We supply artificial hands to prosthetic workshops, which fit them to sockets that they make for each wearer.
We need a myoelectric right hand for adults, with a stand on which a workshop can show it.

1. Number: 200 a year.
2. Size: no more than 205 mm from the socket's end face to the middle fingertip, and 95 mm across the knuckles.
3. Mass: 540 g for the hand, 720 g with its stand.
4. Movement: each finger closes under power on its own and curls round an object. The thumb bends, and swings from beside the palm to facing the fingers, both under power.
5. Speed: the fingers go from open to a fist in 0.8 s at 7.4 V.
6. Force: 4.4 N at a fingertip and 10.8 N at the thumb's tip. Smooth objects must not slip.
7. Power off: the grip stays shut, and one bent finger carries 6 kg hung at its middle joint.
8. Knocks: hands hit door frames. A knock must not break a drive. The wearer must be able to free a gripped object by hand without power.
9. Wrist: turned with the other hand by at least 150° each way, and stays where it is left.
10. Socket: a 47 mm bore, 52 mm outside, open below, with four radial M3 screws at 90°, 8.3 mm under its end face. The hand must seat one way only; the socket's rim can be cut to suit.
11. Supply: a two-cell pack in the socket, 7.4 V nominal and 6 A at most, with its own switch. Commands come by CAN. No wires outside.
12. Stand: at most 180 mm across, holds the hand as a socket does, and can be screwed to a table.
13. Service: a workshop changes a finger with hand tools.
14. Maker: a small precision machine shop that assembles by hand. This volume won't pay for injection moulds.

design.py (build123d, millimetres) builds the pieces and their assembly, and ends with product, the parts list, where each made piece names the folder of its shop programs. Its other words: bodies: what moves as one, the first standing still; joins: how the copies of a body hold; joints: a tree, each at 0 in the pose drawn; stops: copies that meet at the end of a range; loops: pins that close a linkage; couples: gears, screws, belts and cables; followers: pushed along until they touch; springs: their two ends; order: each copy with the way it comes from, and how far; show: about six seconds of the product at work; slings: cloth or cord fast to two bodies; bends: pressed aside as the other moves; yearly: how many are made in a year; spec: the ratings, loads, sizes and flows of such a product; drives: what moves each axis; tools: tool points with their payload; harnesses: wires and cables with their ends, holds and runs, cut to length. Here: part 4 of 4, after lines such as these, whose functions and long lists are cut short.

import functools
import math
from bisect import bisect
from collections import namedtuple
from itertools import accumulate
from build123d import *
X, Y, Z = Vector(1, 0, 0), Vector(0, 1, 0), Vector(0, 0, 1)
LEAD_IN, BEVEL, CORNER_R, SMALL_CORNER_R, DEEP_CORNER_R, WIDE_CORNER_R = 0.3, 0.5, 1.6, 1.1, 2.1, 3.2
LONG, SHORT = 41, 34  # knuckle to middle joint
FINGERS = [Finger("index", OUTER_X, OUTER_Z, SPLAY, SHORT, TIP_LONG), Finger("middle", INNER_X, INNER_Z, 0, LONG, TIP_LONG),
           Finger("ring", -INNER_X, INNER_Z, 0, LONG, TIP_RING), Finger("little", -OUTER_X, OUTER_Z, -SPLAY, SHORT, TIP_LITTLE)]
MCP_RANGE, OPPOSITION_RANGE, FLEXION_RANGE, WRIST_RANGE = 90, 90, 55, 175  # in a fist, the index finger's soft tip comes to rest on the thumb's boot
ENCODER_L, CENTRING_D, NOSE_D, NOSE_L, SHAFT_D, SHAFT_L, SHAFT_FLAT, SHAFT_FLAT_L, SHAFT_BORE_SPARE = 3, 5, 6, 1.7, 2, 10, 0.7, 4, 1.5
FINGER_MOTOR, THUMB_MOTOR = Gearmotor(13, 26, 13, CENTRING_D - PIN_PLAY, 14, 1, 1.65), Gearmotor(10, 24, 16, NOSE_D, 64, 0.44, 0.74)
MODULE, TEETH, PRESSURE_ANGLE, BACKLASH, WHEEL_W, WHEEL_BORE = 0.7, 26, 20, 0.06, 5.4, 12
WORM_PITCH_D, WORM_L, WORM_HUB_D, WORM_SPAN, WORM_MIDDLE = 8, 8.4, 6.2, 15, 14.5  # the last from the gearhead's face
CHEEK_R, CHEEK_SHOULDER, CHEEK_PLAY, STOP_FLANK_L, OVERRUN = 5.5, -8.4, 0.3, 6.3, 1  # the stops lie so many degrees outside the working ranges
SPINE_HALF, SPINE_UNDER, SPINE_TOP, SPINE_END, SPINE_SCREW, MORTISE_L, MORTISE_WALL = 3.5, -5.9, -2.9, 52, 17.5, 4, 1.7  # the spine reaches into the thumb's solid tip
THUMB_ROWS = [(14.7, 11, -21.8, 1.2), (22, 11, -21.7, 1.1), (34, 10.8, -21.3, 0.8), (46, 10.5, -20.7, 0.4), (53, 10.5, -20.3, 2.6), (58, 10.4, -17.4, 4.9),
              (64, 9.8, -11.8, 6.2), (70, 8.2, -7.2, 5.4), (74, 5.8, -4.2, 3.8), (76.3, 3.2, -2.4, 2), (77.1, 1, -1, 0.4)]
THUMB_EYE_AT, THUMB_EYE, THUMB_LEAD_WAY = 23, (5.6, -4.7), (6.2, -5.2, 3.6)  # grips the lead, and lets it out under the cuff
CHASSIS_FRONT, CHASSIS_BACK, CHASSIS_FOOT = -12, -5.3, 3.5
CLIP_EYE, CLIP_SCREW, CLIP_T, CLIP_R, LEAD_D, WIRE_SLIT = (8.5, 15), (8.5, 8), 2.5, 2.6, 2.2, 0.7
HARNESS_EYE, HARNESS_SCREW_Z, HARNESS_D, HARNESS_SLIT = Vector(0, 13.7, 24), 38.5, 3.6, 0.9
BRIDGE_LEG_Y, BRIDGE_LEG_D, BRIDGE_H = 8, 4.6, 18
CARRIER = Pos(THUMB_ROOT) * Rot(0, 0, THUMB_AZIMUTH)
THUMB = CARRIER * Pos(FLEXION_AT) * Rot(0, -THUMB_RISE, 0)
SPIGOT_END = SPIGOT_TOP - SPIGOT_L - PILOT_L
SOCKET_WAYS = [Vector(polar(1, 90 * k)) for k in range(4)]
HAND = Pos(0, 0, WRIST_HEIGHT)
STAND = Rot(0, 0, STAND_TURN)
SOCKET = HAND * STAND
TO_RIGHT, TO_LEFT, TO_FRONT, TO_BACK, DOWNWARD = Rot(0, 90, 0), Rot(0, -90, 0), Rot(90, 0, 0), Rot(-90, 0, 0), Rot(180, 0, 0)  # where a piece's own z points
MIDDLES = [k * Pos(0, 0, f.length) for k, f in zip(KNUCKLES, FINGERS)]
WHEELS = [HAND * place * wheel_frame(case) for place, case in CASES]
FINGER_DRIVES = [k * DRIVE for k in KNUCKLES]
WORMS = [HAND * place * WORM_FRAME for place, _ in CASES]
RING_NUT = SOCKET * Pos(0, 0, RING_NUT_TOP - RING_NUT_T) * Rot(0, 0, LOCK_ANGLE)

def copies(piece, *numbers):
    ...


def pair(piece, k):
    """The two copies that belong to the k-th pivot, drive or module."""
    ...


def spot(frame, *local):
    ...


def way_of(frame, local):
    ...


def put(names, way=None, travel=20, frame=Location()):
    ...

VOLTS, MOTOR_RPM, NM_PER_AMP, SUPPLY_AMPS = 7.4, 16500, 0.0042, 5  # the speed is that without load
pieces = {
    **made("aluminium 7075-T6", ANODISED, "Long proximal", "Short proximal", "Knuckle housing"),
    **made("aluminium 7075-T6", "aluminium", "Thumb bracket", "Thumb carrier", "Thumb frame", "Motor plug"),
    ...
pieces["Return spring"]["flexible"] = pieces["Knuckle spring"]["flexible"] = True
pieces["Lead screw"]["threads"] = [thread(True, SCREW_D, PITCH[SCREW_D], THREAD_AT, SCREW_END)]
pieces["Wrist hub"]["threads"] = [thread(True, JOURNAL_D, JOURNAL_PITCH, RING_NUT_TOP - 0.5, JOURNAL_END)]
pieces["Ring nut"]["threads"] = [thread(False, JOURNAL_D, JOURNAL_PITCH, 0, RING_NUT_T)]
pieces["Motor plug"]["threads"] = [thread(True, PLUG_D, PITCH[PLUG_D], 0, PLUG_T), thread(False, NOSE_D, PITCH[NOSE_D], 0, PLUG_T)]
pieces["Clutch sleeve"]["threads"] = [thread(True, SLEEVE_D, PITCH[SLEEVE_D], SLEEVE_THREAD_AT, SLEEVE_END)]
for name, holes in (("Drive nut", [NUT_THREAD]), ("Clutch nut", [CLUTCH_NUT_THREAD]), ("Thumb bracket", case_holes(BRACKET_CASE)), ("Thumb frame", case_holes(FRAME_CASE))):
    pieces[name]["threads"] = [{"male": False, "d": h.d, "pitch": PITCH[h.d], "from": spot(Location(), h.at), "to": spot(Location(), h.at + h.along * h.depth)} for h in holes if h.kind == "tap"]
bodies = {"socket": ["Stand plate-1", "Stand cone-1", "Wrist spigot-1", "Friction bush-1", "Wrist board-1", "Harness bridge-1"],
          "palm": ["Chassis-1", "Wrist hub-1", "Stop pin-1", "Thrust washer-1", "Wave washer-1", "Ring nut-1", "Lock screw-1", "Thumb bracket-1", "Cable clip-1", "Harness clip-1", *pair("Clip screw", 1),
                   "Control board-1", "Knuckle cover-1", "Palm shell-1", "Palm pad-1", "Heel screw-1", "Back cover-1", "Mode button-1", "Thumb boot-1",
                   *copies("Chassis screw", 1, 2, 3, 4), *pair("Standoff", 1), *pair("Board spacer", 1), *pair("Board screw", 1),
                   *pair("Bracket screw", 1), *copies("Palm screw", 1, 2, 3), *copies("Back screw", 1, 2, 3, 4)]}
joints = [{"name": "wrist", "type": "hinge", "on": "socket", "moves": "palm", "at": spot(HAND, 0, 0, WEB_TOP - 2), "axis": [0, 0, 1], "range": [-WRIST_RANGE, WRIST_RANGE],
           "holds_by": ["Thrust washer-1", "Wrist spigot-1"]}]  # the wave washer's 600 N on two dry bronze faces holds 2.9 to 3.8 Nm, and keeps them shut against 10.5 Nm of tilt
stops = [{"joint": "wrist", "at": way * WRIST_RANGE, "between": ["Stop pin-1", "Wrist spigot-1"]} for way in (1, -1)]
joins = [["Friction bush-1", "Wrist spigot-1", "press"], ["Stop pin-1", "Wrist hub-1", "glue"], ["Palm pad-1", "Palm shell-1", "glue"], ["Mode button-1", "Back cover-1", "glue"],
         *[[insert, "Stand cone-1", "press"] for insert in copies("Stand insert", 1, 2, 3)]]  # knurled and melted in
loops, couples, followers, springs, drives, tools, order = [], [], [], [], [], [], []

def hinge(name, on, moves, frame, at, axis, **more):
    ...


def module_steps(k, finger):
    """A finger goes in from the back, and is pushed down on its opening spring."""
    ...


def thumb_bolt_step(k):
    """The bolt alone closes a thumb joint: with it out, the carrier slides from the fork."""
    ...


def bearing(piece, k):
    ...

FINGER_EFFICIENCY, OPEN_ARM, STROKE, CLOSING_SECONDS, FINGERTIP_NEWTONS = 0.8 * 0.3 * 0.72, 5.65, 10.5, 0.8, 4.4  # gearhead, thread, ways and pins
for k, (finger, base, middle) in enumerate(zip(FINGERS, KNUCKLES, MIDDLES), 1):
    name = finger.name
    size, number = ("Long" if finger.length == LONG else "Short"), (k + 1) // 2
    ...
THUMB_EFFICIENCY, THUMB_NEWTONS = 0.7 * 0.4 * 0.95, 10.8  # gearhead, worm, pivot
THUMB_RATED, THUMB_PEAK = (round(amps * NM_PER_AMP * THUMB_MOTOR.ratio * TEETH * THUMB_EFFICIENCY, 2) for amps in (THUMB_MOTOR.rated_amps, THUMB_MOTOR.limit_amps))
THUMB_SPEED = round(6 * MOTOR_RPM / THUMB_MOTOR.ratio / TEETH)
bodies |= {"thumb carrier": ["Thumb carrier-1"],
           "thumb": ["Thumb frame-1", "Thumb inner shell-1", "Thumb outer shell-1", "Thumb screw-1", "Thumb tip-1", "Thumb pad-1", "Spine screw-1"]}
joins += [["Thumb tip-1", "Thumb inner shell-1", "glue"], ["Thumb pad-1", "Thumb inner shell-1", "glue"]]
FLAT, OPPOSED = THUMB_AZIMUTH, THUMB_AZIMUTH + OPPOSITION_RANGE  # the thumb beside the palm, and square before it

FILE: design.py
OPPOSITION_STOPS, FLEXION_STOPS = [FLAT - OVERRUN, OPPOSED + OVERRUN], [-OVERRUN, FLEXION_RANGE + OVERRUN]
hinge("thumb opposition", "palm", "thumb carrier", HAND * CARRIER, (0, 0, 0), -Z, range=OPPOSITION_STOPS)
hinge("thumb flexion", "thumb carrier", "thumb", HAND * THUMB, (0, 0, 0), -Y, range=FLEXION_STOPS)
tools.append({"on": "Thumb tip-1", "at": spot(HAND * THUMB, THUMB_ROWS[-4][0], 0, THUMB_ROWS[-4][3]), "payload_kg": round(THUMB_NEWTONS / 9.81, 2)})
clutch_steps = []
for k, (name, on, case, ends) in enumerate((("opposition", "palm", "Thumb bracket-1", OPPOSITION_STOPS), ("flexion", "thumb", "Thumb frame-1", FLEXION_STOPS)), 1):
    motor, shaft, plug, worm, wheel, washer, disc_spring, sleeve, nut = (f"{piece}-{k}" for piece in (
        "Thumb gearmotor", "Thumb gearmotor shaft", "Motor plug", "Worm", "Worm wheel", "Pressure washer", "Disc spring", "Clutch sleeve", "Clutch nut"))
    set_screw, near, far, frame = f"Set screw-{k + 4}", bearing("Worm bearing", 2 * k - 1), bearing("Worm bearing", 2 * k), WORMS[k - 1]
    bodies[on] += [motor, plug, near[1], far[1], f"Shoulder bolt-{k}"]
    bodies["thumb carrier"] += [wheel, washer, disc_spring, sleeve, nut]
    bodies[f"{name} worm"] = [worm, shaft, set_screw, near[0], far[0]]
    joins += [[near[0], worm, "glue"], [far[0], worm, "glue"], [sleeve, "Thumb carrier-1", "press"]]
    hinge(f"{name} worm", on, f"{name} worm", frame, (0, 0, WORM_MIDDLE), Z)
    stops += [{"joint": f"thumb {name}", "at": at, "between": ["Thumb carrier-1", case]} for at in ends]
    couples.append({"follows": f"{name} worm", "drive": f"thumb {name}", "ratio": -TEETH, "between": [worm, wheel]})
    drives.append({"joint": f"thumb {name}", "by": [motor, shaft], "rated": THUMB_RATED, "peak": THUMB_PEAK, "speed": THUMB_SPEED})
    clutch_steps += [put(sleeve, -Z, 20, WHEELS[k - 1]), *[put(piece, Z, 15, WHEELS[k - 1]) for piece in (wheel, washer, disc_spring, nut)]]
    order += [{"group": f"{name} worm", "steps": [put(worm), put(near, -Z, 8, frame), put(far, Z, 8, frame)]},
              {"group": f"{name} drive", "steps": [put(case), put(f"@{name} worm", -Z, 70, frame), put(plug, -Z, 45, frame), put([motor, shaft], -Z, 50, frame), put(set_screw, X, 20, frame)]}]

order += [
    {"group": "carrier", "steps": [put("Thumb carrier-1"), *clutch_steps]},
    {"group": "thumb", "steps": [put("@flexion drive"), {**put("Thumb inner shell-1"), "path": [way_of(THUMB, X * (MORTISE_L + BEVEL)), way_of(THUMB, Z * 20)]},
                                 put("Spine screw-1", Z, 15, THUMB), put("Thumb outer shell-1", -Z, 25, THUMB), put("Thumb screw-1", -Z, 20, THUMB),
                                 put("Thumb pad-1", Z, 10, THUMB), put("Thumb tip-1", Z, 20, THUMB)]},
    {"group": "spigot", "steps": [put("Wrist spigot-1"), put("Friction bush-1", Z)]},
    {"group": "wrist board", "steps": [put("Wrist board-1"), put("Harness bridge-1", Z), put(pair("Bridge screw", 1), -Z)]},
    {"group": "palm shell", "steps": [put("Palm shell-1"), put("Palm pad-1", -Y)]},
    {"group": "back cover", "steps": [put("Back cover-1"), put("Mode button-1", -Y)]},
    {"group": "hand", "steps": [
        put("Chassis-1"), put("@opposition drive", -Y), put(pair("Bracket screw", 1), -Y, 25), put("@carrier", -Y), thumb_bolt_step(1),
        put(["Cable clip-1", "Harness clip-1"], Y), put(pair("Clip screw", 1), Y), put(pair("Standoff", 1), Y),
        *[step for k, finger in enumerate(FINGERS, 1) for step in module_steps(k, finger)],
        put("Wrist hub-1", -Z), put(copies("Chassis screw", 1, 2, 3, 4), -Z, 35), put("Stop pin-1", -Z, 30), put("@spigot", -Z, 25),
        put("Thrust washer-1", -Z), put("Wave washer-1", -Z), put("Ring nut-1", -Z), put("Lock screw-1", X, 15, RING_NUT),
        put(pair("Board spacer", 1), Y), put("Control board-1", Y), put(pair("Board screw", 1), Y), put("@wrist board", -Z, 25), put(pair("Wrist board screw", 1), -Z),
        put("Knuckle cover-1", -Y, 30), put("@palm shell", -Y, 50), put([*copies("Palm screw", 1, 2, 3), "Heel screw-1"], -Y),
        put("@thumb", -Z, 25, THUMB), thumb_bolt_step(2), put("@back cover", Y, 40), put(copies("Back screw", 1, 2, 3, 4), Y), put("Thumb boot-1", X, 110, THUMB)]},
    put("Stand cone-1"), put(copies("Stand insert", 1, 2, 3), -Z), put("Stand plate-1", -Z), put(copies("Stand screw", 1, 2, 3), -Z), put("@hand", Z, 40),
    *[put(f"Socket screw-{k}", way, 10, STAND) for k, way in enumerate(SOCKET_WAYS, 1)]]


# ======== Wiring
# Rails: VBAT, 7.4 V, 4.9 A with all six motors at their rated load, from the socket's protected two-cell pack through its switch, the XT30 plug and the 5 A fuse on the wrist board.
#   The controller keeps the sum under 5 A, and the wrist harness's three wires a pole bear 6 A. The pack's switch is the only stop, and cuts all drives.
#   +3V3, 0.1 A, from the regulator on the control board, for controller, CAN transceiver and six encoders.
#   CHARGE, 8.4 V 0.8 A, from the socket's charging port through a 1 A fuse to the pack's own charge lead, ahead of its switch: it feeds neither drives nor electrodes.
# Motors and encoders: the fingers on bridges U2, U3, U5 and U6 (J2 to J5), 1.65 A each, half from each of the chip's two bridges on its own pair of wires; opposition and flexion on U4 (J6, J7), 0.74 A each.
#   Each has one lead. Lead screws and worms hold without current, so there are no brakes.
# On the stand the wrist board's lower sockets are empty: J2 takes the battery lead, J3 the electrode box, J4 the charging port, J5 the pack's charge lead.
#   The charger's plug grounds PLUGGED, on which the electrode box parts from its electrodes and sends no commands.
# Commands come by CAN from the electrode box in the socket, through the wrist harness; mode button and buzzer sit on the control board.

WRIST_NETS = ["VBAT"] * 3 + ["CANH", "CANL"] + ["GND"] * 3


def motor_wires(name, motor):
    """Net, wire and current of each pin. A track or contact bears 1 A, so a finger's motor has two red and two black wires, which meet at its terminals."""
    count = math.ceil(motor.limit_amps)
    power = [(f"{name.upper()}_M{k}", f"AWG30 {colour}", motor.limit_amps / count) for k, colour in enumerate(("red", "black", "black", "red")[:2 * count], 1)]
    return [*power, ("GND", "AWG32 brown", 0.01), ("+3V3", "AWG32 orange", 0.01), (f"{name.upper()}_A", "AWG32 yellow", 0.001), (f"{name.upper()}_B", "AWG32 green", 0.001)]


def led(frame, *points):
    return [spot(frame, *point) for point in points]


def motor_lead(name, copy, motor, outlet, socket, way, **more):
    """The wires that a gearmotor comes with, to a JST SH plug on the control board."""
    return {"name": f"{name.title()} lead", "after": "Board screw-1",
            "ends": {"motor": {"on": copy, "by": "lead", "at": spot(outlet, 0, 0, 0), "out": way_of(outlet, Z), "row": way_of(outlet, X), "pitch": 0.85},
                     "board": {"board": "Control board-1", "ref": socket, "keyed": "numbered sleeves, and each lead's length"}},
            "runs": [["motor", *way, "board"]],
            "wires": [[net, f"motor.{pin}", f"board.{pin}", f"{wire} silicone", amps] for pin, (net, wire, amps) in enumerate(motor_wires(name, motor), 1)], **more}


WRIST_WIRES = {"VBAT": ("AWG26 red", round(SUPPLY_AMPS / 3, 2)), "GND": ("AWG26 black", round(SUPPLY_AMPS / 3, 2)), "CANH": ("AWG28 yellow", 0.03), "CANL": ("AWG28 green", 0.03)}
FINGER_OUTLET = Pos(0, FINGER_MOTOR.d / 2, ENCODER_L / 2 - FINGER_MOTOR.gearhead_l - FINGER_MOTOR.motor_l) * TO_BACK  # in the side of the encoder's cap, square to the gearhead's two threads
THUMB_OUTLET = Pos(0, 0, -THUMB_MOTOR.gearhead_l - THUMB_MOTOR.motor_l) * DOWNWARD * Rot(0, 0, 90)

harnesses = [{"name": "Wrist harness", "after": "Wrist board screw-1",
              "ends": {"wrist": {"board": "Wrist board-1", "ref": "J1", "after": "Wrist board-1"}, "board": {"board": "Control board-1", "ref": "J1"}},
              "holds": {"bridge": {"by": "Harness bridge-1", "at": spot(SOCKET, 0, 0, SPIGOT_END + BRIDGE_H + CLIP_T / 2), "along": [0, 0, 1]},
                        "clip": {"by": "Harness clip-1", "at": spot(HAND, HARNESS_EYE + Z * CLIP_T / 2), "along": [0, 0, 1]}},
              "runs": [["wrist", 12, "bridge", 60, *led(HAND, (0, 1, 6), (-9, 6, 10), (-8, 14, 13)), "clip", 11, "board"]],  # a loose loop takes the wrist's twist
              "wires": [[net, f"wrist.{pin}", f"board.{pin}", f"{WRIST_WIRES[net][0]} silicone", WRIST_WIRES[net][1]] for pin, net in enumerate(WRIST_NETS, 1)]}]
for k, (finger, drive) in enumerate(zip(FINGERS, FINGER_DRIVES), 1):
    harnesses.append(motor_lead(finger.name, f"Finger gearmotor-{k}", FINGER_MOTOR, drive * FINGER_OUTLET, f"J{k + 1}", [21 if finger.length == LONG else 27]))
harnesses += [
    motor_lead("opposition", "Thumb gearmotor-1", THUMB_MOTOR, WORMS[0] * THUMB_OUTLET, "J6", [50, *led(HAND, (-37.5, -8, 31), (-37.5, 3, 40), (-36, 9.5, 52))]),
    motor_lead("flexion", "Thumb gearmotor-2", THUMB_MOTOR, WORMS[1] * THUMB_OUTLET, "J7",
               [50, *led(HAND * THUMB, (59, 3, -10.5), (53, 6.6, -9.2), (46, 5.6, -5.6), (34, 6, -5.2)), "eye",
                95, *led(HAND * THUMB, (12, 8, -3), (4, 11.5, -6)), *led(HAND, (40, -22, 13), (31, -28, 11), (20, -22, 11), (10, -15, 14)), "clip",  # a slack loop under the opposition axis
                80, *led(HAND, (10, 4, 15), (19, 8, 20), (22, 9, 30), (35, 7.5, 35), (36, 9.5, 52))],
               holds={"eye": {"by": "Thumb inner shell-1", "at": spot(HAND * THUMB, THUMB_EYE_AT + CLIP_T / 2, *THUMB_EYE), "along": way_of(THUMB, X), "after": "Thumb inner shell-1"},
                      "clip": {"by": "Cable clip-1", "at": spot(HAND, CLIP_EYE[0], CHASSIS_BACK + CLIP_T / 2, CLIP_EYE[1]), "along": [0, 1, 0]}}, after="Shoulder bolt-2")]


def grip(index, middle, ring, little, opposition, flexion, seconds):
    return {"move": {"index MCP": index, "middle MCP": middle, "ring MCP": ring, "little MCP": little, "thumb opposition": opposition, "thumb flexion": flexion}, "seconds": seconds}


HAND_GRAMS, STAND_GRAMS = 540, 180
HANGING_NEWTONS = 59  # 6 kg on a middle joint

product = {
    "name": "Myoelectric prosthetic right hand",
    "yearly": 200,
    "pieces": pieces, "bodies": bodies, "joins": joins, "joints": joints, "stops": stops, "loops": loops, "couples": couples, "followers": followers,
    "springs": springs, "drives": drives, "tools": tools,
    "slings": [["Thumb boot-1", "palm", "thumb"]],  # a silicone bellows whose beads sit on the palm's collar and in the thumb's groove
    # The boot's middle swings about half as far as the thumb, so the carrier and its clutch press the soft waist aside
    "bends": [["Thumb boot-1", copy] for copy in ("Thumb carrier-1", "Worm wheel-2", "Clutch sleeve-2", "Clutch nut-2")],
    "order": order, "harnesses": harnesses,
    "show": [grip(0, 0, 0, 0, 58, 0, 1.1), grip(45, 0, 0, 0, 58, 28, 0.7), grip(0, 0, 0, 0, OPPOSED, 0, 0.6), grip(60, 64, 72, 76, OPPOSED, 12, 0.8),
             grip(0, 0, 0, 0, FLAT, 0, 1.7), grip(86, 86, 88, 88, FLAT, 30, 0.9), grip(86, 86, 88, 88, FLAT, 45.5, 0.4),
             grip(0, 78, 84, 88, 10, 30, 0.9), grip(0, 78, 84, 88, 10, FLEXION_RANGE, 0.5), grip(0, 0, 0, 0, 0, 0, 1.1),
             {"move": {"wrist": 45}, "seconds": 0.7}, {"move": {"wrist": 0}, "seconds": 0.7}],
    "spec": {"grams": HAND_GRAMS + STAND_GRAMS, "volts": VOLTS,
             "loads": [{"on": "Long proximal-1", "newtons": HANGING_NEWTONS, "way": [0, 1, 0], "at": spot(MIDDLES[1], 0, 0, 0)},
                       {"on": "Long fingertip-1", "newtons": FINGERTIP_NEWTONS, "way": [0, 1, 0], "at": tools[0]["at"]},
                       {"on": "Thumb tip-1", "newtons": THUMB_NEWTONS, "way": way_of(THUMB, -Z), "at": tools[-1]["at"]}]},
}
